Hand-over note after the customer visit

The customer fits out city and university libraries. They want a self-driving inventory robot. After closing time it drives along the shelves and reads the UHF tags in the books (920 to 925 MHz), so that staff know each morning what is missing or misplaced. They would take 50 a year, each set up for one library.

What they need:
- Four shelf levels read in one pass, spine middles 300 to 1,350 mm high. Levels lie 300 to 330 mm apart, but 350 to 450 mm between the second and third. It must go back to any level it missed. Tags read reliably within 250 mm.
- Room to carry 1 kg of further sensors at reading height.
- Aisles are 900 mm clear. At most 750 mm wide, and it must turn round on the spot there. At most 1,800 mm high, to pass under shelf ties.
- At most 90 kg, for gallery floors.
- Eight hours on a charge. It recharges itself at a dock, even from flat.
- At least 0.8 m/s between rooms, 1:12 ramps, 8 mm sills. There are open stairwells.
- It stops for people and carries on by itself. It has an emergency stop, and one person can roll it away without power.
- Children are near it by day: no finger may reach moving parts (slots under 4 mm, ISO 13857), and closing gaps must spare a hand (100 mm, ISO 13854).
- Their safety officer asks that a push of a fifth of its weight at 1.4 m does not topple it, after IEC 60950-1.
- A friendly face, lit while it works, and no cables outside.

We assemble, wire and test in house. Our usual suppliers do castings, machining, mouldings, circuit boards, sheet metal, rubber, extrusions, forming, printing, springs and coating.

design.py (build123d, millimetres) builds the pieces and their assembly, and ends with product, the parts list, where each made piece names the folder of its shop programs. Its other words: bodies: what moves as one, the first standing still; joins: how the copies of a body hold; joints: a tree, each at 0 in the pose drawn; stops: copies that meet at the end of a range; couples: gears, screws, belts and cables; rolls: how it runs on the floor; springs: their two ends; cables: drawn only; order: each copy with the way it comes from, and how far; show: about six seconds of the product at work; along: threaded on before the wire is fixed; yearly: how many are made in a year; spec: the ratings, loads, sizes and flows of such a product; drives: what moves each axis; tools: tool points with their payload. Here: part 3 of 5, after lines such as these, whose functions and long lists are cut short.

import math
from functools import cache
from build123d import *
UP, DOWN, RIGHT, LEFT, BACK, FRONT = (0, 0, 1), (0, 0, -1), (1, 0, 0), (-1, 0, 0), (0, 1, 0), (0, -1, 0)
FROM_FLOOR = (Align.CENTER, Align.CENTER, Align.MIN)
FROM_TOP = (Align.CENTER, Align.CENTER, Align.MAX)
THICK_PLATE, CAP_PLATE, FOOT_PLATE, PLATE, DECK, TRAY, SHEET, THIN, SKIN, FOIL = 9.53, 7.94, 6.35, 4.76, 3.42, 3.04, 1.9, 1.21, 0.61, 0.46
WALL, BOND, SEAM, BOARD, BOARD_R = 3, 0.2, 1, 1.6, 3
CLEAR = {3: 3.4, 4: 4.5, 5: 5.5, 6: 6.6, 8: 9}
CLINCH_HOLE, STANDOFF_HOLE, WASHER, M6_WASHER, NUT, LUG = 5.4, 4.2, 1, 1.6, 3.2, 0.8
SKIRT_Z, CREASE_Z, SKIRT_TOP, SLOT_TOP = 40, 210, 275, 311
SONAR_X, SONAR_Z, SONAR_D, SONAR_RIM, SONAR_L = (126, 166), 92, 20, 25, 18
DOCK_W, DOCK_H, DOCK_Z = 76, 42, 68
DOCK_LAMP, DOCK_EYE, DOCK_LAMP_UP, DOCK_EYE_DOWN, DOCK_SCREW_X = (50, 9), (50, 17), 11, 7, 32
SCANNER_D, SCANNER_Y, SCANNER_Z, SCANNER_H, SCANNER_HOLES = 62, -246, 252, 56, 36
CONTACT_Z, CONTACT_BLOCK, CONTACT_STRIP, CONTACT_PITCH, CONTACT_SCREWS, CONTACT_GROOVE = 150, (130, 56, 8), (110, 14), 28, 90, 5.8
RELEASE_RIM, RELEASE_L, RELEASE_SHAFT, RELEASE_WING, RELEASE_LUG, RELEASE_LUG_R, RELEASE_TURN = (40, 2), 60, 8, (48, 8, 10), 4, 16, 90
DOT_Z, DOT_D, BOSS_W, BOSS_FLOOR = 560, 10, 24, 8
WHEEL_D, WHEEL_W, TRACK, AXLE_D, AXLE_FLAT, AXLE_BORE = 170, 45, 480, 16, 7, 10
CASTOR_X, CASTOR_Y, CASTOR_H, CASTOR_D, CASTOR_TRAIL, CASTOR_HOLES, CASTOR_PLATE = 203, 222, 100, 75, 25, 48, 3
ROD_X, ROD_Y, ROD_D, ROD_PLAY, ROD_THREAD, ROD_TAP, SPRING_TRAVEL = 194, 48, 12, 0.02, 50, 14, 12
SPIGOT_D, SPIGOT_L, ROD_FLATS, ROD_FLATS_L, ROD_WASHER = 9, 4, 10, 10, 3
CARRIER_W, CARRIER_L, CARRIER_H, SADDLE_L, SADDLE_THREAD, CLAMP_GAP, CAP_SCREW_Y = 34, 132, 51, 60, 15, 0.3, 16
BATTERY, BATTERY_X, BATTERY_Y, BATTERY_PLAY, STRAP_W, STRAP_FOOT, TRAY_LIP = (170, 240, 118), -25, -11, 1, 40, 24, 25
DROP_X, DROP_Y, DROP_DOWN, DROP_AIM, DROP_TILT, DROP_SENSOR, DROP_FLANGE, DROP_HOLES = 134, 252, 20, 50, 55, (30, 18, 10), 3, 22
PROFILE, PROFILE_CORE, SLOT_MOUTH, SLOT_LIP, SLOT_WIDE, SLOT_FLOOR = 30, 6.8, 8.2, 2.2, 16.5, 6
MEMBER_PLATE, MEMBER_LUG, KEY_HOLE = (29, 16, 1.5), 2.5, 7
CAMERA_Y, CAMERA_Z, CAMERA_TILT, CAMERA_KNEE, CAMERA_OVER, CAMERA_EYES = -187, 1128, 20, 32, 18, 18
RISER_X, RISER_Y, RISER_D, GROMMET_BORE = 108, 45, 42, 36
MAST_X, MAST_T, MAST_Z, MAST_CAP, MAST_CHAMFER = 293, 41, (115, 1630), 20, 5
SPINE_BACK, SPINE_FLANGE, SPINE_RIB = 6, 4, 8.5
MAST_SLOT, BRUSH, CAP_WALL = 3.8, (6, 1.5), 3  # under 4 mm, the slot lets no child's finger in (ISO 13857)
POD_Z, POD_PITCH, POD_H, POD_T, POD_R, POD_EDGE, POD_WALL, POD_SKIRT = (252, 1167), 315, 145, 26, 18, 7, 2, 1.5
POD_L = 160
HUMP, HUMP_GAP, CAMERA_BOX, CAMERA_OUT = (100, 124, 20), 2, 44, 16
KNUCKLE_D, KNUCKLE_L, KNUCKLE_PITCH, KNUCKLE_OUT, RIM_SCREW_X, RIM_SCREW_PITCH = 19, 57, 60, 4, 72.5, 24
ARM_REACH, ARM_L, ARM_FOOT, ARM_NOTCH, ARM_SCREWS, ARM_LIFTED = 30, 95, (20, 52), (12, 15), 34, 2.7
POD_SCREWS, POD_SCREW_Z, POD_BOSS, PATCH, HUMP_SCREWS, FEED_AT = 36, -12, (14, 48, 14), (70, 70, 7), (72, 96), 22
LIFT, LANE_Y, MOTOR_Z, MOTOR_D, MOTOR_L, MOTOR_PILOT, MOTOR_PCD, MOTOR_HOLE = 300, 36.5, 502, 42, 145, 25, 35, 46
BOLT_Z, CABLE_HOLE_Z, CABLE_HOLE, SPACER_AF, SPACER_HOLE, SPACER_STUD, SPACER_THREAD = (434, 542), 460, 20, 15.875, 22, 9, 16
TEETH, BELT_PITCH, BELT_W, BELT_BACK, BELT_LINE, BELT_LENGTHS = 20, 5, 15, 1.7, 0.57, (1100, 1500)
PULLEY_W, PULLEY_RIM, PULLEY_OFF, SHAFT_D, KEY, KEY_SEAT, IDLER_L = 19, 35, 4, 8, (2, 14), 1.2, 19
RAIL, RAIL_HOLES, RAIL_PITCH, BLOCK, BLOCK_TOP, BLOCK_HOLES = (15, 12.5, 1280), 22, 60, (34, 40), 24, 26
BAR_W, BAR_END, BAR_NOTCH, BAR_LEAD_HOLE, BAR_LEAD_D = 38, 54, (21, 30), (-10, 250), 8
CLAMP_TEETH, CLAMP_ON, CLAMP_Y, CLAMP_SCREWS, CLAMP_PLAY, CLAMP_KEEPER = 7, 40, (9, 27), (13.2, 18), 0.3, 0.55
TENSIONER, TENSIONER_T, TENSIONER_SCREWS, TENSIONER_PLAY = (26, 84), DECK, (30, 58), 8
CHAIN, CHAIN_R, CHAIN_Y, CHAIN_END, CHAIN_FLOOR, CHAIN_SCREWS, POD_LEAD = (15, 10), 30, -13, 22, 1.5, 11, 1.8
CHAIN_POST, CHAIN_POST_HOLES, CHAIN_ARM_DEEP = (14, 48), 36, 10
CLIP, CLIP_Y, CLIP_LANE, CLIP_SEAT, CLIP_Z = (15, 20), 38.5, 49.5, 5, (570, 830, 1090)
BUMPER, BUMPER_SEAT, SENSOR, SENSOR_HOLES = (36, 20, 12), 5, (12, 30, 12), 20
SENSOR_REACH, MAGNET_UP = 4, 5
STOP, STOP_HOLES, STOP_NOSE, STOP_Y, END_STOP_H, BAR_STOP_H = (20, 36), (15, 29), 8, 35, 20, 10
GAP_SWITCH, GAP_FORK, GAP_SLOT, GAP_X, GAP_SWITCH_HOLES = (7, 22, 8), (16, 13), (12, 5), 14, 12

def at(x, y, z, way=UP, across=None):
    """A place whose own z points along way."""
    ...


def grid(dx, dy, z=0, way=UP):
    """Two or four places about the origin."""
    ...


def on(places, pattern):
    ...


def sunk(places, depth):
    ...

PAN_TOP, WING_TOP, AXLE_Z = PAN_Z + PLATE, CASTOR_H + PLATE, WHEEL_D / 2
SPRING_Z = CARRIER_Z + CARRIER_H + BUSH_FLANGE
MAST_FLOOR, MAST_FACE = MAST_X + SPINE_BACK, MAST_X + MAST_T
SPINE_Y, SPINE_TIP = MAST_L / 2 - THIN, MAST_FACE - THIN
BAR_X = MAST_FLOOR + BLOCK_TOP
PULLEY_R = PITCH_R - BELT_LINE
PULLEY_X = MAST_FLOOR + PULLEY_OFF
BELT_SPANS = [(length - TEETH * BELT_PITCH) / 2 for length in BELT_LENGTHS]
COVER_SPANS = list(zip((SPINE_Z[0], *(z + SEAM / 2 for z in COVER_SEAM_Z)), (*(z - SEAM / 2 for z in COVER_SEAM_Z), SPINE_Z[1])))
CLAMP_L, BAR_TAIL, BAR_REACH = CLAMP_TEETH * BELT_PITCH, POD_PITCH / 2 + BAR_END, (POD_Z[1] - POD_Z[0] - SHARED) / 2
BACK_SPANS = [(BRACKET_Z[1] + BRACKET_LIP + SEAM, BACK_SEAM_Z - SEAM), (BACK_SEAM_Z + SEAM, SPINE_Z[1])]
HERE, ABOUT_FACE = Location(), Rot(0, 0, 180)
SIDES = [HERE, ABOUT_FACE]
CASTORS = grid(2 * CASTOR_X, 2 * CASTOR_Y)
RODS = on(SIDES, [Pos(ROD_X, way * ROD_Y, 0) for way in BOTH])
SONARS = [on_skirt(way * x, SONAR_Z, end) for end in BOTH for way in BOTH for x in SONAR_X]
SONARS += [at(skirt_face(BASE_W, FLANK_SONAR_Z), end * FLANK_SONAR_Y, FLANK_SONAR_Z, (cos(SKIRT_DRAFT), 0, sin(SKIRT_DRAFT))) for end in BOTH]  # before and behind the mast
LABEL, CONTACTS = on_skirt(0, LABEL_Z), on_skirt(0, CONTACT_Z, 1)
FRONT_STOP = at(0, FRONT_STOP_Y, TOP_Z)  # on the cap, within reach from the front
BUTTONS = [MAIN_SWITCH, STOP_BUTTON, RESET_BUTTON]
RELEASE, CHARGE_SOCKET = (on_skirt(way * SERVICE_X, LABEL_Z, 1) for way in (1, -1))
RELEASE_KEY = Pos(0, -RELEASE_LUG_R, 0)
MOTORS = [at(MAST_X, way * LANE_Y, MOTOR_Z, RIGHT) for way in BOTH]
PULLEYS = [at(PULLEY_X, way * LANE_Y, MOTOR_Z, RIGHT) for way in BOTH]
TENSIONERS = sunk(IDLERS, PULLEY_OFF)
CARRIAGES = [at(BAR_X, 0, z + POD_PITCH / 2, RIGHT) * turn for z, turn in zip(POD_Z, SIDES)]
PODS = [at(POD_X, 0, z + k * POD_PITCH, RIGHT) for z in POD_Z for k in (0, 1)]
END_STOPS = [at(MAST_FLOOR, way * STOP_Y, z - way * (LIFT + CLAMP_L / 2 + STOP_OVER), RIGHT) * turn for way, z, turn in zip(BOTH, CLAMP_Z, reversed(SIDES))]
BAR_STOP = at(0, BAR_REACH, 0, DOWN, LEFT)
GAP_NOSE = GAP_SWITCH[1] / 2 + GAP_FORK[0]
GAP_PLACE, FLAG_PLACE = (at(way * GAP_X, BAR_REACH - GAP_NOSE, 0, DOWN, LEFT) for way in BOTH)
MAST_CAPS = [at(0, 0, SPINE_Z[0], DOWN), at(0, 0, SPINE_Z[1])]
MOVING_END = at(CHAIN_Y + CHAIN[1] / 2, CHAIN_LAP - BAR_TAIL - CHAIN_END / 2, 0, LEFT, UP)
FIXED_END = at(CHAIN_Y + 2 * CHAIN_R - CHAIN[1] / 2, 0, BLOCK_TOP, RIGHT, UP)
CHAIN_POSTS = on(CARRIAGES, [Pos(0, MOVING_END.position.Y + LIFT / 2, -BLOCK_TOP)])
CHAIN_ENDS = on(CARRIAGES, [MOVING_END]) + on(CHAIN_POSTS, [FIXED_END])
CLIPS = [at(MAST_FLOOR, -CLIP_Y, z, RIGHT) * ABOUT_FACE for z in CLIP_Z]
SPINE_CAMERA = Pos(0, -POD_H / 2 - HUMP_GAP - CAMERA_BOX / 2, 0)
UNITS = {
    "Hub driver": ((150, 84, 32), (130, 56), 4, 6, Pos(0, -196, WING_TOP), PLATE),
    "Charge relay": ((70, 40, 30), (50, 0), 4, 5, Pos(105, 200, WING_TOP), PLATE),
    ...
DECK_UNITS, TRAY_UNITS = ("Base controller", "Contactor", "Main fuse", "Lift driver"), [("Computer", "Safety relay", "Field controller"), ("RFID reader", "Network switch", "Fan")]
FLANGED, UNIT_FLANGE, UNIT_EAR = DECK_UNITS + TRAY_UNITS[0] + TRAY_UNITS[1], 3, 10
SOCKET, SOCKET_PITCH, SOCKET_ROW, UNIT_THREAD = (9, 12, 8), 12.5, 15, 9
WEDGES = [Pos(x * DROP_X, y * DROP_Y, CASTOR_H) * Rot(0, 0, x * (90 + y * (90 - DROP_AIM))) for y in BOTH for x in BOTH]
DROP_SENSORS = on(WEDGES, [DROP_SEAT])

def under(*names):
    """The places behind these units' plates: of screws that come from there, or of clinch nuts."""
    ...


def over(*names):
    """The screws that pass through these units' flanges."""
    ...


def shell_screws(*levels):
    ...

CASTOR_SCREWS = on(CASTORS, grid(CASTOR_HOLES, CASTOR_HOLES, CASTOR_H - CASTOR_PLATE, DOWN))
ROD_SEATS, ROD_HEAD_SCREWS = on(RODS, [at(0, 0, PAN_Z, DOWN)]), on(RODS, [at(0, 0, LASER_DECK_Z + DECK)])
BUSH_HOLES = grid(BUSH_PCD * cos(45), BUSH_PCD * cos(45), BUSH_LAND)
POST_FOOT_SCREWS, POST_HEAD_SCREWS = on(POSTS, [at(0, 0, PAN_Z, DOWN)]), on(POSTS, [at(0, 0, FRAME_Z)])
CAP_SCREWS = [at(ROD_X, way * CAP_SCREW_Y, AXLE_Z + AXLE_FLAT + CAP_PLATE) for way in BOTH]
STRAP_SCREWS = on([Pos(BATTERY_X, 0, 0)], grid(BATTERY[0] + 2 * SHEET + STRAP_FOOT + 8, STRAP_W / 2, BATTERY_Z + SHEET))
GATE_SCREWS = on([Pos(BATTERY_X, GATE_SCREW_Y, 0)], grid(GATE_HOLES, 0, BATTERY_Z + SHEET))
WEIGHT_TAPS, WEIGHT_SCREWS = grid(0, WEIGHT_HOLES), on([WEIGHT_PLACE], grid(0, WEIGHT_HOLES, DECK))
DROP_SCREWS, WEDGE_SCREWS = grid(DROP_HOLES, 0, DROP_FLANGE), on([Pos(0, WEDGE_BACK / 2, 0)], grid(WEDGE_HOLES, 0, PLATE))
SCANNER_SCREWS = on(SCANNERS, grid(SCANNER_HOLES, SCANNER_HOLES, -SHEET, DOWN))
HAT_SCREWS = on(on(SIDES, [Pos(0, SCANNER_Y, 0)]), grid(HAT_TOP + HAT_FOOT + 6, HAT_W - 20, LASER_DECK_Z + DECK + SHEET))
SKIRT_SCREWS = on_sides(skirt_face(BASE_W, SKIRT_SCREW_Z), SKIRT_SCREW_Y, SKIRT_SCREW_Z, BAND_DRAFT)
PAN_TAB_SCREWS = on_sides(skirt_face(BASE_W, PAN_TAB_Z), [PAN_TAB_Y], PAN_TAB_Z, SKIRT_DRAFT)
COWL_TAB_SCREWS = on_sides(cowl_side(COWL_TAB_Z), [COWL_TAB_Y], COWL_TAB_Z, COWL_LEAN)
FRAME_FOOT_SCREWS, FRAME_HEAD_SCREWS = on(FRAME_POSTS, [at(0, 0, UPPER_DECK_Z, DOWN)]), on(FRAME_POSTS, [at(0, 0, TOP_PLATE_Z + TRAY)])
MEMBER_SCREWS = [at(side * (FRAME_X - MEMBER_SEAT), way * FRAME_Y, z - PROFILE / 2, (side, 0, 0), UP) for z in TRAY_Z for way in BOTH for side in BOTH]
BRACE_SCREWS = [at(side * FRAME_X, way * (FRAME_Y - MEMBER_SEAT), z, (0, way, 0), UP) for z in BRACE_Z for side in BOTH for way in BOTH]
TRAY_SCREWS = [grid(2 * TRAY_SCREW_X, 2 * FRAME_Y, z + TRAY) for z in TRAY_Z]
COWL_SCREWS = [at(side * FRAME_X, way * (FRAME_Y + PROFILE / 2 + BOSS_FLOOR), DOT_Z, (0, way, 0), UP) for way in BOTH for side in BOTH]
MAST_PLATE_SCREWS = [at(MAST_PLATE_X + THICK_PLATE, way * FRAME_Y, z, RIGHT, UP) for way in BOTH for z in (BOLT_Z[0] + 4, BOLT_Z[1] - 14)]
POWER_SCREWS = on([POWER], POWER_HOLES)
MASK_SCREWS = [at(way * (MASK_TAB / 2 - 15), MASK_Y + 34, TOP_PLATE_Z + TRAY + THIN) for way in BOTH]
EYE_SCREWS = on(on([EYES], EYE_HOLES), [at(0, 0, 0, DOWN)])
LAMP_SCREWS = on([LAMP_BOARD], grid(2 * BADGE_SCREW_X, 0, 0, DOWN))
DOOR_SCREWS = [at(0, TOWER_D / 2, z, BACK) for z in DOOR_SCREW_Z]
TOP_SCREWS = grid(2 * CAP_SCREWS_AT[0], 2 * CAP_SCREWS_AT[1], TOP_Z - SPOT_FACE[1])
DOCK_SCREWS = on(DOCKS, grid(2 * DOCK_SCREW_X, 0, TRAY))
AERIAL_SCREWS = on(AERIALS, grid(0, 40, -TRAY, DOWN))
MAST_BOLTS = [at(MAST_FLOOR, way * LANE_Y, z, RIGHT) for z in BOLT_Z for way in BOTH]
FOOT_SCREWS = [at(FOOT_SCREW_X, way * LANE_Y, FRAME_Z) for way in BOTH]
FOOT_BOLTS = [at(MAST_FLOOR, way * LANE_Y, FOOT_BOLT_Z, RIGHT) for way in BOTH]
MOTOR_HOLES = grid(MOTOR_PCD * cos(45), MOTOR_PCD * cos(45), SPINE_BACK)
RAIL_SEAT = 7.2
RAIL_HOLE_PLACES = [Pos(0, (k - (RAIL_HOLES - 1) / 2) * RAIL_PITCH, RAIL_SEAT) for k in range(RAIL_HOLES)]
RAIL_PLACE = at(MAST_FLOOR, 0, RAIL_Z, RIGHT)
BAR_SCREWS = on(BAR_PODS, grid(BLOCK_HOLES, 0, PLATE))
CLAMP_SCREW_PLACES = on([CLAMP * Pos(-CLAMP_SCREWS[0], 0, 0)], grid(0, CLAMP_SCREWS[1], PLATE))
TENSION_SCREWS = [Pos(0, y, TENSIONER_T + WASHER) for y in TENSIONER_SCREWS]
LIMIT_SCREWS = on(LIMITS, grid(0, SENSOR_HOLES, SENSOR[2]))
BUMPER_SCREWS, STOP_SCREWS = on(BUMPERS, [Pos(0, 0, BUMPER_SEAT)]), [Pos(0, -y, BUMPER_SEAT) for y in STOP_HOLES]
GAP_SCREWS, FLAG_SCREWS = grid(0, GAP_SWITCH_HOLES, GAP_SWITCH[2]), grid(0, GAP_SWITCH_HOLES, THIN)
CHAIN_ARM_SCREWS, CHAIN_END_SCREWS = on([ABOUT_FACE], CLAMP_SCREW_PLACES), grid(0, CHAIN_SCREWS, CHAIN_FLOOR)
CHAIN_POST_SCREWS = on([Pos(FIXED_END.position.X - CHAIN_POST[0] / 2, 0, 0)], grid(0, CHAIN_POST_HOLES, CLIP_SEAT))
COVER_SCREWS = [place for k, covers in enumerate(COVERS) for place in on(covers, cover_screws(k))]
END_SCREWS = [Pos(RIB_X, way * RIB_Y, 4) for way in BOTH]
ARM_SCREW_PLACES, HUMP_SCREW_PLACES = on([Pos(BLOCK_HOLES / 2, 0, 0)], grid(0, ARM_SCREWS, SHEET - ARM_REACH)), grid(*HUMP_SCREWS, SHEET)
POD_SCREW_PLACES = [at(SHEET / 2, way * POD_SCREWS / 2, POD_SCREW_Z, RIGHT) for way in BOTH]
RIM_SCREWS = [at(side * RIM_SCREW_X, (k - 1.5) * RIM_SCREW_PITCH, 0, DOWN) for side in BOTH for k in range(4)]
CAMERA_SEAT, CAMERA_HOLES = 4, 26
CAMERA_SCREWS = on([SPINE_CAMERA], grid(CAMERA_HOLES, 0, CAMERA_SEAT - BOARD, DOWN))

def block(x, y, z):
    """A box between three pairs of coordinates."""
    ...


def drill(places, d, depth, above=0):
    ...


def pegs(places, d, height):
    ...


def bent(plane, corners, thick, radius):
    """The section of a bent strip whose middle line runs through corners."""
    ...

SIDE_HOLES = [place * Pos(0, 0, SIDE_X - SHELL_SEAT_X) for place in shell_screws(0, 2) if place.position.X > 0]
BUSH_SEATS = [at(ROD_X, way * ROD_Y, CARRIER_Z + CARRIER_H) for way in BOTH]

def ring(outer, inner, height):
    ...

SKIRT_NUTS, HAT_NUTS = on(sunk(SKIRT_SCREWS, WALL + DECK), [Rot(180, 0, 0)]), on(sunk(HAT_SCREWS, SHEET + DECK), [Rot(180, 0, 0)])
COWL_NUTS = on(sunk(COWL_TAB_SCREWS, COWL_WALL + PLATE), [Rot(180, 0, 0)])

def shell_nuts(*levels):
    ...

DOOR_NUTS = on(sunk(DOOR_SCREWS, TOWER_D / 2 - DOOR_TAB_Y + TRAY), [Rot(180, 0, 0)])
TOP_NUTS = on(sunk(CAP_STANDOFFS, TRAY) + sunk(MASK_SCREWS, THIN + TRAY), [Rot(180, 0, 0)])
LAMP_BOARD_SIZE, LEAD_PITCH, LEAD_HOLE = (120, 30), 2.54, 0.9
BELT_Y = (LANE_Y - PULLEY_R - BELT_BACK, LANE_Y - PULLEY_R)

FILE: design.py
BELT_X = PULLEY_X + (PULLEY_W - BELT_W) / 2
CLAMP_DEEP = BAR_X - BELT_X + 1
CLAMP_MAGNET = at(-CLAMP_Y[1] - 2, 0, MAGNET_UP - CLAMP_DEEP, RIGHT)


def make_belt_clamp():
    """It ends midway between teeth. The belt is pushed sideways into its toothed slot, past a keeper lip."""
    with BuildPart() as part:
        add(block((-CLAMP_Y[1] - 2, -CLAMP_Y[0]), (-CLAMP_L / 2, CLAMP_L / 2), (-CLAMP_DEEP, 0)))
        with BuildSketch(Plane.XY.offset(-CLAMP_DEEP)):
            with Locations((-sum(BELT_Y) / 2, 0)):
                Rectangle(BELT_BACK + CLAMP_PLAY, CLAMP_L)
            with Locations((-BELT_Y[1] - 0.6, 0)), GridLocations(0, BELT_PITCH, 1, CLAMP_TEETH):
                Circle(1.5 + CLAMP_PLAY / 2)
        extrude(amount=BELT_W + 1.2, mode=Mode.SUBTRACT)
        with BuildSketch(Plane.XZ.shift_origin((CLAMP_PLAY / 2 - BELT_Y[0], 0, -CLAMP_DEEP))):
            Polygon((0, 0), (0, 0.9), (-CLAMP_KEEPER, 0.9), (-CLAMP_KEEPER, 0.6), align=None)
        extrude(amount=CLAMP_L / 2, both=True)
        drill(on([Pos(-CLAMP_SCREWS[0], 0, 0)], grid(0, CLAMP_SCREWS[1])), 2.3, 11)
        drill([CLAMP_MAGNET], 6.1, 0, 3)
    return part.part


def make_chain_arm():
    """Screwed under the bar's short end; it carries the chain's moving end."""
    wall, middle, edge = MOVING_END.position.X, MOVING_END.position.Y, BAR_W / 2 - 1
    with BuildPart() as part:
        add(block((wall, BAR_NOTCH[0] - BAR_W / 2 - 1), (middle - CHAIN_END / 2, middle + CHAIN_END / 2), (0, PLATE)))
        add(block((wall, edge), (middle - CHAIN_END / 2, -POD_PITCH / 2 - BLOCK[1] / 2 - 3), (-CHAIN_ARM_DEEP, 0)))
        drill(sunk(CHAIN_ARM_SCREWS, PLATE), 2.3, CHAIN_ARM_DEEP)
        drill(on([MOVING_END], sunk(CHAIN_END_SCREWS, CHAIN_FLOOR)), 1.7, 7)
    return part.part


def make_chain_post():
    """Stands on the spine at mid travel; it carries the chain's fixed end."""
    with BuildPart() as part:
        with Locations((FIXED_END.position.X - CHAIN_POST[0] / 2, 0, 0)):
            Box(*CHAIN_POST, CLIP_SEAT, align=FROM_FLOOR)
            Box(CHAIN_POST[0], CHAIN_END, BLOCK_TOP + CHAIN[0] / 2, align=FROM_FLOOR)
        drill(CHAIN_POST_SCREWS, CLEAR[4], CLIP_SEAT)
        drill(on([FIXED_END], sunk(CHAIN_END_SCREWS, CHAIN_FLOOR)), 1.7, 7)
    return part.part


def make_lead_clip():
    """Goes in after the belt, and reaches over its outer run; the upper carriage's four leads are pressed into its channel."""
    lane, reach, top = CLIP_LANE - CLIP_Y, SPINE_Y - SPINE_RIB - CLIP_Y - 0.4, SPINE_TIP - MAST_FLOOR - 0.4
    with BuildPart() as part:
        Box(*CLIP, top, align=FROM_FLOOR)
        add(block((0, reach), (-CLIP[1] / 2, CLIP[1] / 2), (BELT_X + BELT_W + 1.5 - MAST_FLOOR, top)))
        add(block((lane - POD_LEAD, lane + POD_LEAD), (-CLIP[1], CLIP[1]), (top - 2 * POD_LEAD, top)), mode=Mode.SUBTRACT)
        drill([Pos(0, 0, CLIP_SEAT)], CLEAR[4], CLIP_SEAT)
        drill([Pos(0, 0, CLIP_SEAT)], 8, 0, top)
    return part.part


def make_tensioner():
    """The idler turns on a stud that is pressed into it."""
    with BuildPart() as part:
        with BuildSketch():
            with Locations((0, TENSIONER[1] / 2 - 14)):
                RectangleRounded(*TENSIONER, 4)
            with Locations(*((0, y) for y in TENSIONER_SCREWS)):
                SlotCenterToCenter(TENSIONER_PLAY, CLEAR[5], rotation=90, mode=Mode.SUBTRACT)
        extrude(amount=TENSIONER_T)
        drill([Pos(0, 0, TENSIONER_T)], 5, TENSIONER_T)
    return part.part


# ---------------------------------------------------------------- antenna pods


ARM_TOP = -HUMP_GAP - POD_WALL


def make_pod_arm():
    """A blade that runs in the mast's slot, on a foot that is screwed to the carriage bar. The leads cross the slot in its notches, no thicker than the blade and sheltered by its ends."""
    low, root = SHEET / 2 - ARM_REACH, ARM_FOOT[1] / 2
    with BuildPart() as part:
        extrude(bent(Plane.XZ, [(ARM_FOOT[0], low), (0, low), (0, ARM_TOP)], SHEET, 2), root, both=True)
        with BuildSketch(Plane.YZ):
            with Locations((0, ARM_TOP)):
                RectangleRounded(ARM_L, ARM_REACH + ARM_TOP - ARM_LIFTED, 2, align=(Align.CENTER, Align.MAX))
            with Locations((0, -ARM_REACH)):
                Rectangle(ARM_FOOT[1], ARM_NOTCH[1], align=(Align.CENTER, Align.MIN), mode=Mode.SUBTRACT)
                with GridLocations(ARM_FOOT[1] + ARM_NOTCH[0], 0, 2, 1):
                    SlotOverall(2 * ARM_NOTCH[1] + ARM_NOTCH[0] / 2, ARM_NOTCH[0], rotation=90, mode=Mode.SUBTRACT)
        extrude(amount=SHEET / 2, both=True)
        with BuildSketch(Plane.XY.offset(-ARM_REACH)):
            SlotCenterPoint((ARM_FOOT[0], 0), (BLOCK_HOLES / 2, 0), 10)
        extrude(amount=SHEET, mode=Mode.SUBTRACT)
        drill(ARM_SCREW_PLACES + POD_SCREW_PLACES, CLEAR[4], SHEET)
    return part.part


def pod_plan(inset, z=0):
    with BuildSketch(Plane.XY.offset(z)) as plan:
        RectangleRounded(POD_L - 2 * inset, POD_H - 2 * inset, POD_R - inset)
    return plan.sketch


def make_pod_backplate():
    with BuildPart() as part:
        extrude(pod_plan(POD_WALL + 0.3), SHEET)
        drill(RIM_SCREWS, CLEAR[3], SHEET)
        drill(HUMP_SCREW_PLACES, CLEAR[3], SHEET)
        drill([Pos(FEED_AT, 0, SHEET)], 9, SHEET)
    return part.part


def make_pod_cover():
    """The radome. It stands on four pads and eight bosses, and is held by a row of screws along each side of the backplate."""
    high = POD_T - POD_SKIRT - SHEET - POD_EDGE
    with BuildPart() as part:
        extrude(pod_plan(0, -POD_SKIRT), POD_T)
        fillet(part.faces().sort_by(Axis.Z)[-1].edges(), POD_EDGE)
        offset(amount=-POD_WALL, openings=part.faces().sort_by(Axis.Z)[0])
        with Locations((0, 0, SHEET)), GridLocations(POD_L / 2, POD_H - 2 * POD_WALL - 2, 2, 2):
            Box(12, 3, high, align=FROM_FLOOR)
        with Locations((0, 0, SHEET)), GridLocations(2 * RIM_SCREW_X + 2, RIM_SCREW_PITCH, 2, 4):
            Box(10, 8, high - 4, align=FROM_FLOOR)
        drill(sunk(RIM_SCREWS, SHEET), 2.3, 10)
    return part.part


def knuckle():
    with BuildPart() as barrel:
        Cylinder(KNUCKLE_D / 2, KNUCKLE_L, rotation=(90, 0, 0))
        fillet(barrel.edges().filter_by(GeomType.CIRCLE), 4)
    return barrel.part


def make_pod_housing():
    """Covers the arm and the leads, and carries a spine camera under the antenna. It is open toward the mast; the arm's blade goes in between two lips, and is screwed to its boss from the rear side."""
    back, box_y = -HUMP_GAP - HUMP[2], SPINE_CAMERA.position.Y
    low = box_y - CAMERA_BOX / 2
    with BuildPart() as part:
        with Locations((0, 0, back + HUMP[2] / 2)), GridLocations(HUMP[0] + 2 * KNUCKLE_OUT - KNUCKLE_D, KNUCKLE_PITCH, 2, 2):
            add(knuckle())
        for inset, mode in ((0, Mode.ADD), (POD_WALL, Mode.SUBTRACT)):
            with BuildSketch(Plane.XY.offset(back)):
                with Locations((0, (HUMP[1] / 2 + low) / 2)):
                    RectangleRounded(HUMP[0] - 2 * inset, HUMP[1] / 2 - low - 2 * inset, 8 - inset)
            extrude(amount=HUMP[2] - inset, mode=mode)
            with BuildSketch(Plane.XY.offset(back)):
                with Locations((0, box_y)):
                    RectangleRounded(HUMP[0] - 2 * inset, CAMERA_BOX - 2 * inset, 8 - inset)
            extrude(amount=CAMERA_OUT - back - inset, mode=mode)
        pegs(grid(*HUMP_SCREWS, -12), 8, 12)
        drill(grid(*HUMP_SCREWS), 2.3, 12)
        pegs(on([SPINE_CAMERA], grid(CAMERA_HOLES, 0, CAMERA_SEAT)), 6, CAMERA_OUT - CAMERA_SEAT - 1)
        drill(on([SPINE_CAMERA], grid(CAMERA_HOLES, 0, CAMERA_SEAT, DOWN)), 1.8, 8)
        drill([SPINE_CAMERA * Pos(0, 0, CAMERA_OUT)], 15, POD_WALL)
        drill([Pos(FEED_AT, 0, 0)], 12, HUMP_GAP + POD_WALL)
        with Locations((-SHEET / 2, 0, ARM_TOP)):
            Box(*POD_BOSS, align=(Align.MAX, Align.CENTER, Align.MAX))
        with Locations((0, 0, ARM_TOP)), GridLocations(0, ARM_L + 3.6, 1, 2):
            Box(8, 3, 6, align=FROM_TOP)
        drill(sunk(POD_SCREW_PLACES, SHEET), 3.4, POD_BOSS[0])
        drill(sunk(POD_SCREW_PLACES, -HUMP[0] / 4), 9.5, 0, HUMP[0])
    return part.part


# ---------------------------------------------------------------- bought units

HUB_SHELL, HUB_ROOM, HUB_BEARING, AXLE_END = 140, (126, 24), (17, 35, 10), TRACK / 2 - ROD_X + CARRIER_W / 2
HUB_BEARINGS = [Pos(0, 0, -HUB_ROOM[1] / 2 - HUB_BEARING[2] + 2), Pos(0, 0, HUB_ROOM[1] / 2 - 2)]


def make_hub_stator():
    """Axle, wound stator and encoder; the lead and the brake's release cable leave through the axle."""
    with BuildPart() as part:
        with BuildSketch(Plane.XZ):
            Polygon((AXLE_BORE / 2, -AXLE_END), (AXLE_D / 2 - 0.5, -AXLE_END), (AXLE_D / 2, 0.5 - AXLE_END), (AXLE_D / 2, CARRIER_W - AXLE_END), (11, CARRIER_W - AXLE_END),
                    (11, -24), (8.5, -24), (8.5, -10), (11, -10), (11, -9), (20, -9), (20, -2), (40, -2), (40, -10), (62.5, -10), (62.5, 10), (40, 10), (40, 2),
                    (11, 2), (11, 10), (8.5, 10), (8.5, 20), (0, 20), (0, -8), (AXLE_BORE / 2, -8), align=None)
        revolve(axis=Axis.Z)
        with BuildSketch():
            with PolarLocations(54, 27):
                Rectangle(20, 2.5)
        extrude(amount=10, both=True, mode=Mode.SUBTRACT)
        add(block((-AXLE_D, AXLE_D), (AXLE_FLAT, AXLE_D), (-AXLE_END, CARRIER_W - AXLE_END)), mode=Mode.SUBTRACT)
    return part.part


def make_hub_rotor():
    """The shell with its magnet ring."""
    half, room, seat = WHEEL_W / 2, HUB_ROOM[1] / 2, HUB_BEARING[1] / 2
    with BuildPart() as part:
        with BuildSketch(Plane.XZ):
            Polygon((9, -half), (24, -half), (30, -16), (62, -16), (66, -half), (HUB_SHELL / 2, -half), (HUB_SHELL / 2, half), (66, half), (62, 16), (30, 16), (24, half), (0, half),
                    (0, 20.5), (14, 20.5), (14, 20), (seat, 20), (seat, room), (HUB_ROOM[0] / 2, room), (HUB_ROOM[0] / 2, -room), (seat, -room), (seat, -20), (14, -20), (14, -20.5), (9, -20.5), align=None)
        revolve(axis=Axis.Z)
    return part.part


HUB_BRAKE = Pos(0, 0, 2)


def make_hub_brake():
    """On the stator's web; its springs close it on the shell's wall when its coil is dead, and a Bowden cable draws it open."""
    return ring(76, 24, 9.5)


def make_hub_inner_race():
    return ring(23, HUB_BEARING[0], HUB_BEARING[2])


def make_hub_outer_race():
    return ring(HUB_BEARING[1], 23.1, HUB_BEARING[2])


def make_tyre():
    with BuildPart() as part:
        Cylinder(WHEEL_D / 2, WHEEL_W)
        fillet(part.edges().filter_by(GeomType.CIRCLE), 9)
        Hole(HUB_SHELL / 2)
    return part.part


CASTOR_RACE = CASTOR_H - CASTOR_PLATE - 9


def make_castor_plate():
    with BuildPart() as part:
        with BuildSketch(Plane.XY.offset(CASTOR_H)):
            RectangleRounded(CASTOR_HOLES + 16, CASTOR_HOLES + 16, 6)
        extrude(amount=-CASTOR_PLATE)
        pegs([Pos(0, 0, CASTOR_RACE)], 46, 9)
        pegs([Pos(0, 0, CASTOR_RACE - 3)], 12, 3)
        pegs([Pos(0, 0, CASTOR_RACE - 5)], 18, 2)
        drill(grid(CASTOR_HOLES, CASTOR_HOLES, CASTOR_H), CLEAR[6], CASTOR_PLATE)
    return part.part


def make_castor_fork():
    with BuildPart() as part:
        with BuildSketch(Plane.YZ):
            Polygon((-22, CASTOR_RACE), (CASTOR_TRAIL - 9, CASTOR_D / 2 - 8), (CASTOR_TRAIL + 9, CASTOR_D / 2 - 8), (CASTOR_TRAIL + 6, CASTOR_RACE), align=None)
        extrude(amount=16, both=True)
        add(block((-13.5, 13.5), (-CASTOR_D, CASTOR_D), (0, CASTOR_RACE - 2.9)), mode=Mode.SUBTRACT)
        drill([Pos(0, 0, CASTOR_RACE)], 12.1, 3)
        with Locations(at(0, CASTOR_TRAIL, CASTOR_D / 2, RIGHT)):
            Cylinder(4, 36)
    return part.part


def make_castor_wheel():
    with BuildPart() as part:
        Cylinder(CASTOR_D / 2, 26)
        fillet(part.edges().filter_by(GeomType.CIRCLE), 6)
        Hole(4.05)
    return part.part


def case_length(name):
    return UNITS[name][0][0] - 2 * UNIT_EAR * (name in FLANGED)


def socket_places(name):
    size, count = UNITS[name][0], UNITS[name][3]
    row = math.ceil(count / math.ceil(count * SOCKET_PITCH / case_length(name)))
    return [Pos((k % row - (row - 1) / 2) * SOCKET_PITCH, size[1] / 2 - SOCKET[1] / 2 - 3 - k // row * SOCKET_ROW, size[2]) for k in range(count)]


def make_unit(name):
    """A cased unit with keyed sockets on top, and a flange at each end or tapped holes below."""
    size, pattern, thread, count = UNITS[name][:4]
    with BuildPart() as part:
        with BuildSketch():
            RectangleRounded(*size[:2], 3)
        extrude(amount=size[2])
        if count:
            with Locations(*socket_places(name)):
                Box(*SOCKET, align=FROM_FLOOR)
        if count and size[1] > 80:
            with Locations((0, -12, size[2])), GridLocations(10, 0, case_length(name) // 10 - 1, 1):
                Box(5, size[1] - 24, 6, align=FROM_TOP, mode=Mode.SUBTRACT)
        if name == "Fan":
            drill([Pos(0, 0, size[2])], 56, size[2])
            pegs([HERE], 24, size[2] - 3)
            with Locations((0, 0, size[2] / 2)), PolarLocations(19.5, 7):
                Box(19, 12, 1.2, rotation=(35, 0, 0))
        if name == "Depth camera":
            drill(grid(CAMERA_EYES, 0, size[2]), 8, 1)
        if name == "Flank scanner":
            with Locations((0, size[1] / 2, size[2] / 3)):
                Box(size[0] - 10, 1, 7, mode=Mode.SUBTRACT)
        if name == "Speaker":
            drill([Pos(0, 0, size[2])], 34, 3)
        if name in FLANGED:
            with Locations(*grid(*pattern, UNIT_FLANGE)):
                Box(UNIT_EAR, UNIT_EAR if name == "Fan" else 2 * size[1], size[2], align=FROM_FLOOR, mode=Mode.SUBTRACT)
            drill(grid(*pattern, UNIT_FLANGE), CLEAR[thread], UNIT_FLANGE)
        else:
            drill(grid(*pattern, 0, DOWN), thread, UNIT_THREAD)
    return part.part


BATTERY_SOCKETS = [Pos(k * 22, 85, BATTERY[2]) for k in range(-2, 2)]


def make_battery():
    """Its pull handle is higher than the strap, so it only goes in the right way round."""
    with BuildPart() as part:
        with BuildSketch():
            RectangleRounded(*BATTERY[:2], 6)
        extrude(amount=BATTERY[2])
        fillet(part.faces().filter_by(Axis.Z).edges(), 3)
        with Locations(*BATTERY_SOCKETS):
            Box(16, 14, SOCKET[2], align=FROM_TOP, mode=Mode.SUBTRACT)
        extrude(bent(Plane.XZ.offset(12 - BATTERY[1] / 2), [(x, BATTERY[2] + z) for x, z in ((-45, 0), (-45, 11), (45, 11), (45, 0))], 4, 3), 5, both=True)
    return part.part


def make_laser_scanner():
    with BuildPart() as part:
        Cylinder(SCANNER_D / 2, SCANNER_H, align=FROM_FLOOR)
        fillet(part.edges().sort_by(Axis.Z)[-1], 3)
        with BuildSketch(Plane.XY.offset(SKIRT_TOP - SCANNER_Z)):
            Circle(SCANNER_D / 2)
            Circle(SCANNER_D / 2 - 1, mode=Mode.SUBTRACT)
        extrude(amount=1.5, mode=Mode.SUBTRACT)
        drill(grid(SCANNER_HOLES, SCANNER_HOLES, 0, DOWN), 3, UNIT_THREAD)
    return part.part


def make_sonar():
    """Its barrel is threaded M20 x 1."""
    with BuildPart() as part:
        Cylinder(SONAR_RIM / 2, 2, align=FROM_FLOOR)
        chamfer(part.edges().sort_by(Axis.Z)[-1], 1)
        Cylinder(SONAR_D / 2, SONAR_L, align=FROM_TOP)
        drill([Pos(0, 0, 2)], 16, 0.6)
    return part.part


DOCK_DEEP = 18


def make_dock_receiver():
    with BuildPart() as part:
        Box(DOCK_W - 2, DOCK_H - 6, DOCK_DEEP, align=FROM_TOP)
        drill(grid(2 * DOCK_SCREW_X, 0), 3, UNIT_THREAD)
    return part.part


def make_drop_sensor():
    with BuildPart() as part:
        Box(*DROP_SENSOR[:2], DROP_FLANGE, align=FROM_FLOOR)
        Box(DROP_HOLES - 8, *DROP_SENSOR[1:], align=FROM_FLOOR)
        drill(DROP_SCREWS, CLEAR[3], DROP_FLANGE)
        drill(grid(6, 0, DROP_SENSOR[2]), 4, 1)
    return part.part


BUTTON_L = 36


def button(head_d, head_h):
    with BuildPart() as part:
        Cylinder(14.5, 3, align=FROM_FLOOR)
        pegs([Pos(0, 0, 3)], 18, head_h - 3)
        if head_d > 18:
            pegs([Pos(0, 0, head_h - 10)], head_d, 10)
            fillet(part.edges().sort_by(Axis.Z)[-1], 5)
        Cylinder(11, 16, align=FROM_TOP)
        Cylinder(9.5, BUTTON_L, align=FROM_TOP)
    return part.part


def make_stop_button():
    return button(40, 24)


def make_push_button():
    return button(18, 5)

RELEASE_PINS = [Pos(x, y, RELEASE_RIM[1]) for x, y in ((RELEASE_LUG_R, -RELEASE_WING[1] / 2 - 2), (-RELEASE_WING[1] / 2 - 2, RELEASE_LUG_R))]


def make_brake_release():
    """Its cam draws both wheels' release cables, latches past centre and opens a switch. A lug keys it in the skirt, and two pins end the handle's quarter turn."""
    with BuildPart() as part:
        Cylinder(RELEASE_RIM[0] / 2, RELEASE_RIM[1], align=FROM_FLOOR)
        Cylinder(11, 16, align=FROM_TOP)
        Cylinder(10, RELEASE_L, align=FROM_TOP)
        pegs(RELEASE_PINS, 4, 4)
        pegs([RELEASE_KEY * Rot(180, 0, 0)], RELEASE_LUG, WALL - 0.5)
        drill([Pos(0, 0, RELEASE_RIM[1])], RELEASE_SHAFT + 0.1, RELEASE_L / 2)
    return part.part


def make_release_handle():
    with BuildPart() as part:
        with BuildSketch(Plane.XY.offset(RELEASE_RIM[1])):
            SlotOverall(*RELEASE_WING[:2])
            Circle(RELEASE_SHAFT)
        extrude(amount=RELEASE_WING[2])
        fillet(part.faces().sort_by(Axis.Z)[-1].edges(), 1.5)
        pegs([at(0, 0, RELEASE_RIM[1], DOWN)], RELEASE_SHAFT, RELEASE_L / 2 - 1)
    return part.part


def make_charge_socket():
    """Three recessed contacts, for the plug of a bench charger."""
    with BuildPart() as part:
        Cylinder(14.5, 3, align=FROM_FLOOR)
        Cylinder(11, 16, align=FROM_TOP)
        Cylinder(9.5, BUTTON_L, align=FROM_TOP)
        with BuildSketch(Plane.XY.offset(3)):
            Circle(9)
            Circle(7, mode=Mode.SUBTRACT)
            with PolarLocations(4, 3, 90):
                Circle(1.25)
        extrude(amount=-14, mode=Mode.SUBTRACT)
    return part.part


def hex_nut(across, bore, height):
    with BuildPart() as part:
        with BuildSketch():
            RegularPolygon(across / 2, 6, major_radius=False)
        extrude(amount=height)
        Hole(bore / 2)
    return part.part


def make_hex_standoff(length):
    """M4, male and female."""
    with BuildPart() as part:
        with BuildSketch():
            RegularPolygon(3.5, 6, major_radius=False)
        extrude(amount=length)
        Cylinder(2, 10, align=FROM_TOP)
        drill([Pos(0, 0, length)], 4, 10)
    return part.part


def make_slot_nut(thread):
    """Its top, z = 0, bears under the lips of the slot; a sprung ball presses on the slot's floor and keeps it where it is put."""
    with BuildPart() as part:
        Box(20, 13, 4, align=FROM_TOP)
        Box(20, SLOT_MOUTH - 0.4, 1.5, align=FROM_FLOOR)
        with Locations((7, 0, SLOT_FLOOR + SLOT_LIP - PROFILE / 2)):
            Sphere(2, align=FROM_FLOOR)
        Hole(thread / 2)
    return part.part


def make_member_plate():
    """Lies in a post's slot under the screw's head and clamps the lips against the member's end; its lugs key the member against turning."""
    long, _, thick = MEMBER_PLATE
    with BuildPart() as part:
        Box(*MEMBER_PLATE, align=FROM_TOP)
        with GridLocations(long - thick, 0, 2, 1):
            Box(thick, SLOT_MOUTH - 0.4, thick + SLOT_LIP + MEMBER_LUG, align=FROM_TOP)
        Hole(4.2)
    return part.part


def make_grommet(panel, hole=RISER_D, bore=GROMMET_BORE, lip=4, thick=2):
    with BuildPart() as part:
        Cylinder(hole / 2, panel, align=FROM_TOP)
        pegs([HERE, Pos(0, 0, -panel - thick)], hole + lip, thick)
        Hole(bore / 2)
    return part.part


LUG_END = Pos(16, 0, 2)


def make_ring_terminal():
    with BuildPart() as part:
        with BuildSketch():
            SlotCenterPoint((2, 0), (0, 0), 8)
        extrude(amount=LUG)
        pegs([at(*LUG_END.position, LEFT)], 3.8, 10)
        Hole(2.15)
    return part.part


def make_aerial():
    with BuildPart() as part:
        with BuildSketch():
            SlotOverall(70, 30, rotation=90)
        extrude(amount=24)
        fillet(part.faces().sort_by(Axis.Z)[-1].edges(), 6)
        drill(grid(0, 40, 0, DOWN), 3, UNIT_THREAD)
    return part.part


def make_eye_lamp():
    with BuildPart() as part:
        Cylinder(2.9, 1, align=FROM_FLOOR)
        Cylinder(2.5, 8.6, align=FROM_FLOOR)
        fillet(part.edges().sort_by(Axis.Z)[-1], 2.4)
        with GridLocations(LEAD_PITCH, 0, 2, 1):
            Box(0.5, 0.5, 3, align=FROM_TOP)
    return part.part


def make_lift_motor():
    """Gearbox, brushless motor, brake and encoder, in that order from the face."""
    with BuildPart() as part:
        with BuildSketch(Plane.XZ):
            r = MOTOR_D / 2
            Polygon((SHAFT_D / 2 + 0.05, 2), (MOTOR_PILOT / 2 - 0.05, 2), (MOTOR_PILOT / 2 - 0.05, 0), (r, 0), (r, -38), (r - 1, -38), (r - 1, -40), (r, -40), (r, -101), (r - 1, -101), (r - 1, -103),
                    (r, -103), (r, -127), (r - 3, -127), (r - 3, -MOTOR_L), (0, -MOTOR_L), (0, -20), (SHAFT_D / 2 + 0.05, -20), align=None)
        revolve(axis=Axis.Z)
        drill(sunk(MOTOR_HOLES, SPINE_BACK), 3, 7)
    return part.part


KEY_PLACE = at(0, SHAFT_D / 2 - KEY_SEAT, PULLEY_W / 2, BACK)


def make_key():
    """DIN 6885 form A."""
    with BuildPart() as part:
        with BuildSketch():
            SlotOverall(KEY[1], KEY[0], rotation=90)
        extrude(amount=KEY[0])
    return part.part


def make_lift_shaft():
    with BuildPart() as part:
        pegs([Pos(0, 0, -20)], SHAFT_D, PULLEY_X + PULLEY_W - MAST_X + 20)
        add(Pos(0, 0, PULLEY_X - MAST_X) * KEY_PLACE * make_key(), mode=Mode.SUBTRACT)
    return part.part


def pulley(bore):
    """HTD 5M, 20 teeth, for a 15 mm belt."""
    with BuildPart() as part:
        with BuildSketch(Plane.XY.offset(1)):
            Circle(PULLEY_R)
            with PolarLocations(PULLEY_R - 0.6, TEETH):
                Circle(1.55, mode=Mode.SUBTRACT)
        extrude(amount=PULLEY_W - 2)
        pegs([HERE, Pos(0, 0, PULLEY_W - 1)], PULLEY_RIM, 1)
        Hole(bore / 2)
    return part.part


SET_SCREW = KEY_PLACE * Pos(0, 0, KEY[0] + 8)


def make_drive_pulley():
    """The key carries the torque; a set screw on the key holds the pulley endwise."""
    with BuildPart() as part:
        add(pulley(SHAFT_D + 0.02))
        add(block((-KEY[0] / 2 - 0.01, KEY[0] / 2 + 0.01), (0, SHAFT_D / 2 + 1), (0, PULLEY_W)), mode=Mode.SUBTRACT)
        drill([SET_SCREW], 4, 10, 6)
    return part.part


def make_idler_wheel():
    return pulley(16)


def make_idler_hub():
    """The inner rings of the idler's two bearings, with their spacers."""
    with BuildPart() as part:
        Cylinder(5, IDLER_L, align=FROM_FLOOR)
        pegs([Pos(0, 0, PULLEY_OFF - TENSIONER_T + 1)], 15.9, PULLEY_W - 2)
        Hole(2.6)
    return part.part


def make_belt(k):
    with BuildPart() as part:
        with BuildSketch(Plane.XY.offset(BELT_X - PULLEY_X)):
            with Locations((0, BELT_SPANS[k] / 2)):
                SlotCenterToCenter(BELT_SPANS[k], 2 * (PULLEY_R + BELT_BACK), rotation=90)
                SlotCenterToCenter(BELT_SPANS[k], 2 * PULLEY_R, rotation=90, mode=Mode.SUBTRACT)
        extrude(amount=BELT_W)
    return part.part


def rail_section(play=0):
    with BuildSketch(Plane.XZ) as section:
        Rectangle(RAIL[0] + 2 * play, RAIL[1] + play, align=(Align.CENTER, Align.MIN))
        with Locations((0, RAIL[1] - 4)), GridLocations(RAIL[0], 0, 2, 1):
            Rectangle(3 - 2 * play, 3 - 2 * play, mode=Mode.SUBTRACT)
    return section.sketch


def make_rail():
    with BuildPart() as part:
        extrude(rail_section(), RAIL[2] / 2, both=True)
        drill(RAIL_HOLE_PLACES, CLEAR[4], RAIL_SEAT)
        drill(RAIL_HOLE_PLACES, 7.5, 0, RAIL[1])
    return part.part


def make_rail_block():
    with BuildPart() as part:
        add(block((-BLOCK[0] / 2, BLOCK[0] / 2), (-BLOCK[1] / 2, BLOCK[1] / 2), (4.5, BLOCK_TOP)))
        extrude(rail_section(0.03), BLOCK[1], both=True, mode=Mode.SUBTRACT)
        drill(grid(BLOCK_HOLES, 0, BLOCK_TOP), 4, 7)
    return part.part


def make_limit_sensor():
    with BuildPart() as part:
        Box(*SENSOR, align=FROM_FLOOR)
        drill(grid(0, SENSOR_HOLES, SENSOR[2]), CLEAR[3], SENSOR[2])
    return part.part


def make_bumper():
    """A rubber block on a steel insert. It lies square against the rail's end, and meets both legs of the rail block."""
    with BuildPart() as part:
        Box(*BUMPER, align=FROM_FLOOR)
        drill([Pos(0, 0, BUMPER[2])], 9, BUMPER[2] - BUMPER_SEAT)
        Hole(CLEAR[4] / 2)
    return part.part


def make_buffer(height):
    """A rubber block on a steel insert; its nose is at y = 0."""
    with BuildPart() as part:
        Box(*STOP, height, align=(Align.CENTER, Align.MAX, Align.MIN))
        drill(STOP_SCREWS, CLEAR[4], BUMPER_SEAT)
        drill(STOP_SCREWS, 8, 0, height)
    return part.part


def make_gap_switch():
    """A fork whose beam crosses its slot 4 mm inside the mouth. The other carriage's flag breaks it, and stops both lifts 4 mm before their buffers meet."""
    half, middle = GAP_SWITCH[0] / 2, GAP_FORK[1] / 2
    with BuildPart() as part:
        Box(*GAP_SWITCH, align=FROM_FLOOR)
        add(block((-half, half), (GAP_NOSE - GAP_FORK[0], GAP_NOSE), (0, GAP_FORK[1])))
        add(block((-half, half), (GAP_NOSE - GAP_SLOT[0], GAP_NOSE), (middle - GAP_SLOT[1] / 2, middle + GAP_SLOT[1] / 2)), mode=Mode.SUBTRACT)
        drill(GAP_SCREWS, CLEAR[3], GAP_SWITCH[2])
    return part.part


def make_chain_end():
    with BuildPart() as part:
        Box(CHAIN[0], CHAIN_END, CHAIN[1], align=FROM_FLOOR)
        with Locations((0, 0, CHAIN_FLOOR)):
            Box(CHAIN[0] - 5, CHAIN_END, CHAIN[1], align=FROM_FLOOR, mode=Mode.SUBTRACT)
        drill(CHAIN_END_SCREWS, 2.4, CHAIN_FLOOR)
    return part.part


def make_brush(k):
    with BuildPart() as part:
        half = (COVER_SPANS[k][1] - COVER_SPANS[k][0]) / 2
        add(block((SPINE_TIP - BRUSH[1], SPINE_TIP), (-BRUSH[0] - SHEET / 2 - 0.1, -SHEET / 2 - 0.1), (-half, half)))
    return part.part


def make_patch_antenna():
    with BuildPart() as part:
        with BuildSketch():
            RectangleRounded(*PATCH[:2], 5)
        extrude(amount=PATCH[2])
        pegs([Pos(FEED_AT, 0, -9)], 6.4, 9)  # SMA socket
    return part.part


def make_spine_camera():
    with BuildPart() as part:
        Box(32, 32, BOARD, align=FROM_TOP)
        Cylinder(7, CAMERA_OUT - CAMERA_SEAT - 0.5, align=FROM_FLOOR)
        drill(grid(CAMERA_HOLES, 0), 2.4, BOARD)
    return part.part


# ---------------------------------------------------------------- standard parts

HEADS = {"ISO4762": {3: (5.5, 3, 2.5), 4: (7, 4, 3), 5: (8.5, 5, 4), 6: (10, 6, 5), 8: (13, 8, 6)},
         "ISO7380": {3: (5.7, 1.65, 2), 4: (7.6, 2.2, 2.5), 5: (9.5, 2.75, 3), 6: (10.5, 3.3, 4), 8: (14, 4.4, 5)},
         "TAPPING": {2.2: (4.2, 1.8, 1.5), 2.9: (5.5, 2.4, 2), 4.2: (8, 3.5, 3)}}


@cache
def make_screw(kind, d, length):
    with BuildPart() as part:
        Cylinder(d / 2, length, align=FROM_TOP)
        if kind in HEADS:
            across, high, key = HEADS[kind][d]
            Cylinder(across / 2, high, align=FROM_FLOOR)
            fillet(part.edges().sort_by(Axis.Z)[-1], high * (0.1 if kind == "ISO4762" else 0.75))
        else:
            high, key = 0, d / 2
        with BuildSketch(Plane.XY.offset(high)):
            RegularPolygon(key / 2, 6, major_radius=False)
        extrude(amount=-0.5 * (high or d), mode=Mode.SUBTRACT)
    return part.part


def make_clinch_nut():
    with BuildPart() as part:
        Cylinder(3.95, 2, align=FROM_FLOOR)
        Cylinder(CLINCH_HOLE / 2, 0.9, align=FROM_TOP)
        Hole(2)
    return part.part


def make_stud(d, length):
    with BuildPart() as part:
        Cylinder(d / 2, length, align=FROM_FLOOR)
        chamfer(part.edges().sort_by(Axis.Z)[-1], 0.5)
    return part.part


def make_magnet():
    with BuildPart() as part:
        Cylinder(3, 3, align=FROM_FLOOR)
    return part.part


CAP, BUTTON, TAPPING, GRUB = "ISO4762", "ISO7380", "TAPPING", "ISO4026"
# Screws in chassis, wheel modules, frame and mast go in with medium thread locker, unless a lock nut holds them
SCREWS = {
    "Castor screw": (CAP, 6, 16, CASTOR_SCREWS),
    "Rod screw": (CAP, 6, 16, sunk(ROD_SEATS, -ROD_WASHER) + ROD_HEAD_SCREWS),
    "Bush screw": (CAP, 4, 10, on(on(SIDES, BUSH_SEATS), BUSH_HOLES)),
    "Post screw": (CAP, 8, 20, POST_FOOT_SCREWS + POST_HEAD_SCREWS),
    "Axle cap screw": (CAP, 6, 20, on(SIDES, CAP_SCREWS)),
    "Strap screw": (CAP, 5, 10, STRAP_SCREWS + GATE_SCREWS),
    "Counterweight screw": (CAP, 8, 16, WEIGHT_SCREWS),
    "Drop sensor screw": (TAPPING, 2.9, 9.5, on(DROP_SENSORS, DROP_SCREWS)),
    "Wedge screw": (TAPPING, 2.9, 13, on(WEDGES, WEDGE_SCREWS)),
    "Hub driver screw": (BUTTON, 4, 12, under("Hub driver")),
    "Charge relay screw": (BUTTON, 4, 12, under("Charge relay")),
    "Scanner screw": (BUTTON, 3, 8, SCANNER_SCREWS),
    "Scanner bracket screw": (BUTTON, 4, 8, HAT_SCREWS),
    "Deck unit screw": (BUTTON, 4, 12, over(*DECK_UNITS)),
    "Power board screw": (BUTTON, 3, 8, POWER_SCREWS),
    "Frame screw": (CAP, 8, 20, FRAME_FOOT_SCREWS + FRAME_HEAD_SCREWS),
    "Member screw": (BUTTON, 8, 20, MEMBER_SCREWS + BRACE_SCREWS),
    "Mast plate screw": (CAP, 6, 16, MAST_PLATE_SCREWS),
    "Tray screw": (CAP, 5, 10, TRAY_SCREWS[0] + TRAY_SCREWS[1]),
    "Lower unit screw": (BUTTON, 4, 10, over(*TRAY_UNITS[0])),
    "Upper unit screw": (BUTTON, 4, 10, over(*TRAY_UNITS[1])),
    "Face unit screw": (BUTTON, 3, 8, under("Depth camera", "Speaker")),
    "Aerial screw": (BUTTON, 3, 8, AERIAL_SCREWS),
    "Mask screw": (BUTTON, 4, 8, MASK_SCREWS),
    "Eye board screw": (BUTTON, 3, 6, EYE_SCREWS),
    "Lamp board screw": (BUTTON, 3, 6, LAMP_SCREWS),
    "Cowl screw": (CAP, 5, 16, COWL_SCREWS),
    "Cowl foot screw": (BUTTON, 4, 10, COWL_TAB_SCREWS),
    "Skirt screw": (BUTTON, 4, 10, SKIRT_SCREWS),
    "Skirt foot screw": (BUTTON, 4, 8, PAN_TAB_SCREWS),
    "Shell screw": (BUTTON, 4, 10, shell_screws(1)),
    "Side screw": (BUTTON, 4, 10, on(SIDES, SIDE_HOLES)),
    "Door screw": (BUTTON, 4, 10, DOOR_SCREWS),
    "Top screw": (BUTTON, 4, 10, TOP_SCREWS),
    "Dock screw": (BUTTON, 3, 12, DOCK_SCREWS),
    "Foot screw": (CAP, 6, 14, sunk(FOOT_SCREWS + FOOT_BOLTS, -M6_WASHER)),
    "Mast bolt": (CAP, 6, 55, MAST_BOLTS),
    "Motor screw": (BUTTON, 3, 10, on(MOTORS, MOTOR_HOLES)),
    "Pulley set screw": (GRUB, 4, 8, on(PULLEYS, [SET_SCREW])),
    "Rail screw": (CAP, 4, 12, on([RAIL_PLACE], RAIL_HOLE_PLACES)),
    "Tensioner screw": (CAP, 5, 10, on(TENSIONERS, TENSION_SCREWS)),
    "Clip screw": (CAP, 4, 10, sunk(CLIPS, -CLIP_SEAT)),
    "Limit screw": (BUTTON, 3, 16, LIMIT_SCREWS),
    "Bumper screw": (CAP, 4, 10, BUMPER_SCREWS),
    "Buffer screw": (CAP, 4, 10, on(on(CARRIAGES, [BAR_STOP]) + END_STOPS, STOP_SCREWS)),
    "Gap switch screw": (BUTTON, 3, 12, on([CARRIAGES[0] * GAP_PLACE], GAP_SCREWS)),
    "Flag screw": (BUTTON, 3, 6, on([CARRIAGES[1] * FLAG_PLACE], FLAG_SCREWS)),
    "Chain arm screw": (TAPPING, 2.9, 13, on(CARRIAGES, CHAIN_ARM_SCREWS)),
    "Chain post screw": (CAP, 4, 10, on(CHAIN_POSTS, CHAIN_POST_SCREWS)),
    "Chain end screw": (TAPPING, 2.2, 6.5, on(CHAIN_ENDS, CHAIN_END_SCREWS)),
    "Bar screw": (BUTTON, 4, 10, on(CARRIAGES, BAR_SCREWS)),
    "Clamp screw": (TAPPING, 2.9, 13, on(CARRIAGES, CLAMP_SCREW_PLACES)),
    "Mast cover screw": (BUTTON, 3, 6, COVER_SCREWS),
    "Mast cap screw": (CAP, 3, 12, on(MAST_CAPS, END_SCREWS)),
    "Flank scanner screw": (BUTTON, 3, 8, under("Flank scanner")),
    "Arm screw": (BUTTON, 4, 6, on(PODS, ARM_SCREW_PLACES)),
    "Pod screw": (TAPPING, 4.2, 13, on(PODS, POD_SCREW_PLACES)),
    "Pod cover screw": (TAPPING, 2.9, 9.5, on(PODS, RIM_SCREWS)),
    "Housing screw": (TAPPING, 2.9, 9.5, on(PODS, HUMP_SCREW_PLACES)),
    "Camera screw": (TAPPING, 2.2, 6.5, on(PODS, CAMERA_SCREWS)),
}


def copies(piece, places):
    return [place * piece for place in places]


def screws(name):
    return copies(make_screw(*SCREWS[name][:3]), SCREWS[name][3])


CLINCH_NUTS = {"Laser deck": SKIRT_NUTS + HAT_NUTS, "Lower tray": shell_nuts(0) + DOOR_NUTS[:1] + under(*TRAY_UNITS[0]),
               "Upper tray": shell_nuts(1) + DOOR_NUTS[1:] + under(*TRAY_UNITS[1]), "Top plate": shell_nuts(2) + TOP_NUTS, "Upper deck": COWL_NUTS + under(*DECK_UNITS)}
M5_SLOT_NUTS = sunk(TRAY_SCREWS[0] + TRAY_SCREWS[1], TRAY + SLOT_LIP) + sunk(COWL_SCREWS, BOSS_FLOOR + SLOT_LIP)
M6_SLOT_NUTS = sunk(MAST_PLATE_SCREWS, THICK_PLATE + SLOT_LIP)
CONTACT_NUTS = on([CONTACTS], grid(CONTACT_SCREWS, CONTACT_PITCH, -WALL, DOWN))
MAST_GROMMET = (CABLE_HOLE, 15, 2)  # split, and fitted once the leads' SMA and USB-C plugs have passed the hole
TERMINALS = sunk(CONTACT_NUTS[:2], -NUT)
CASTOR_NUTS = on(CASTORS, grid(CASTOR_HOLES, CASTOR_HOLES, WING_TOP))
BUTTON_NUTS = [place * at(0, 0, -WALL - crown, DOWN) for place, crown in zip([*BUTTONS, RELEASE, CHARGE_SOCKET, FRONT_STOP], (0, 0.25, 0.25, 0, 0, 0))]
SONAR_NUTS = on(SONARS, [at(0, 0, -WALL, DOWN)])
BUFFERS = [place * Pos(0, 0, z) for z in (PAN_TOP, SPRING_Z + SPRING_TRAVEL) for place in RODS]
BACK_STRIPS = [at(MAST_X - SKIN - 0.1, 0, sum(span) / 2, RIGHT) for span in BACK_SPANS]
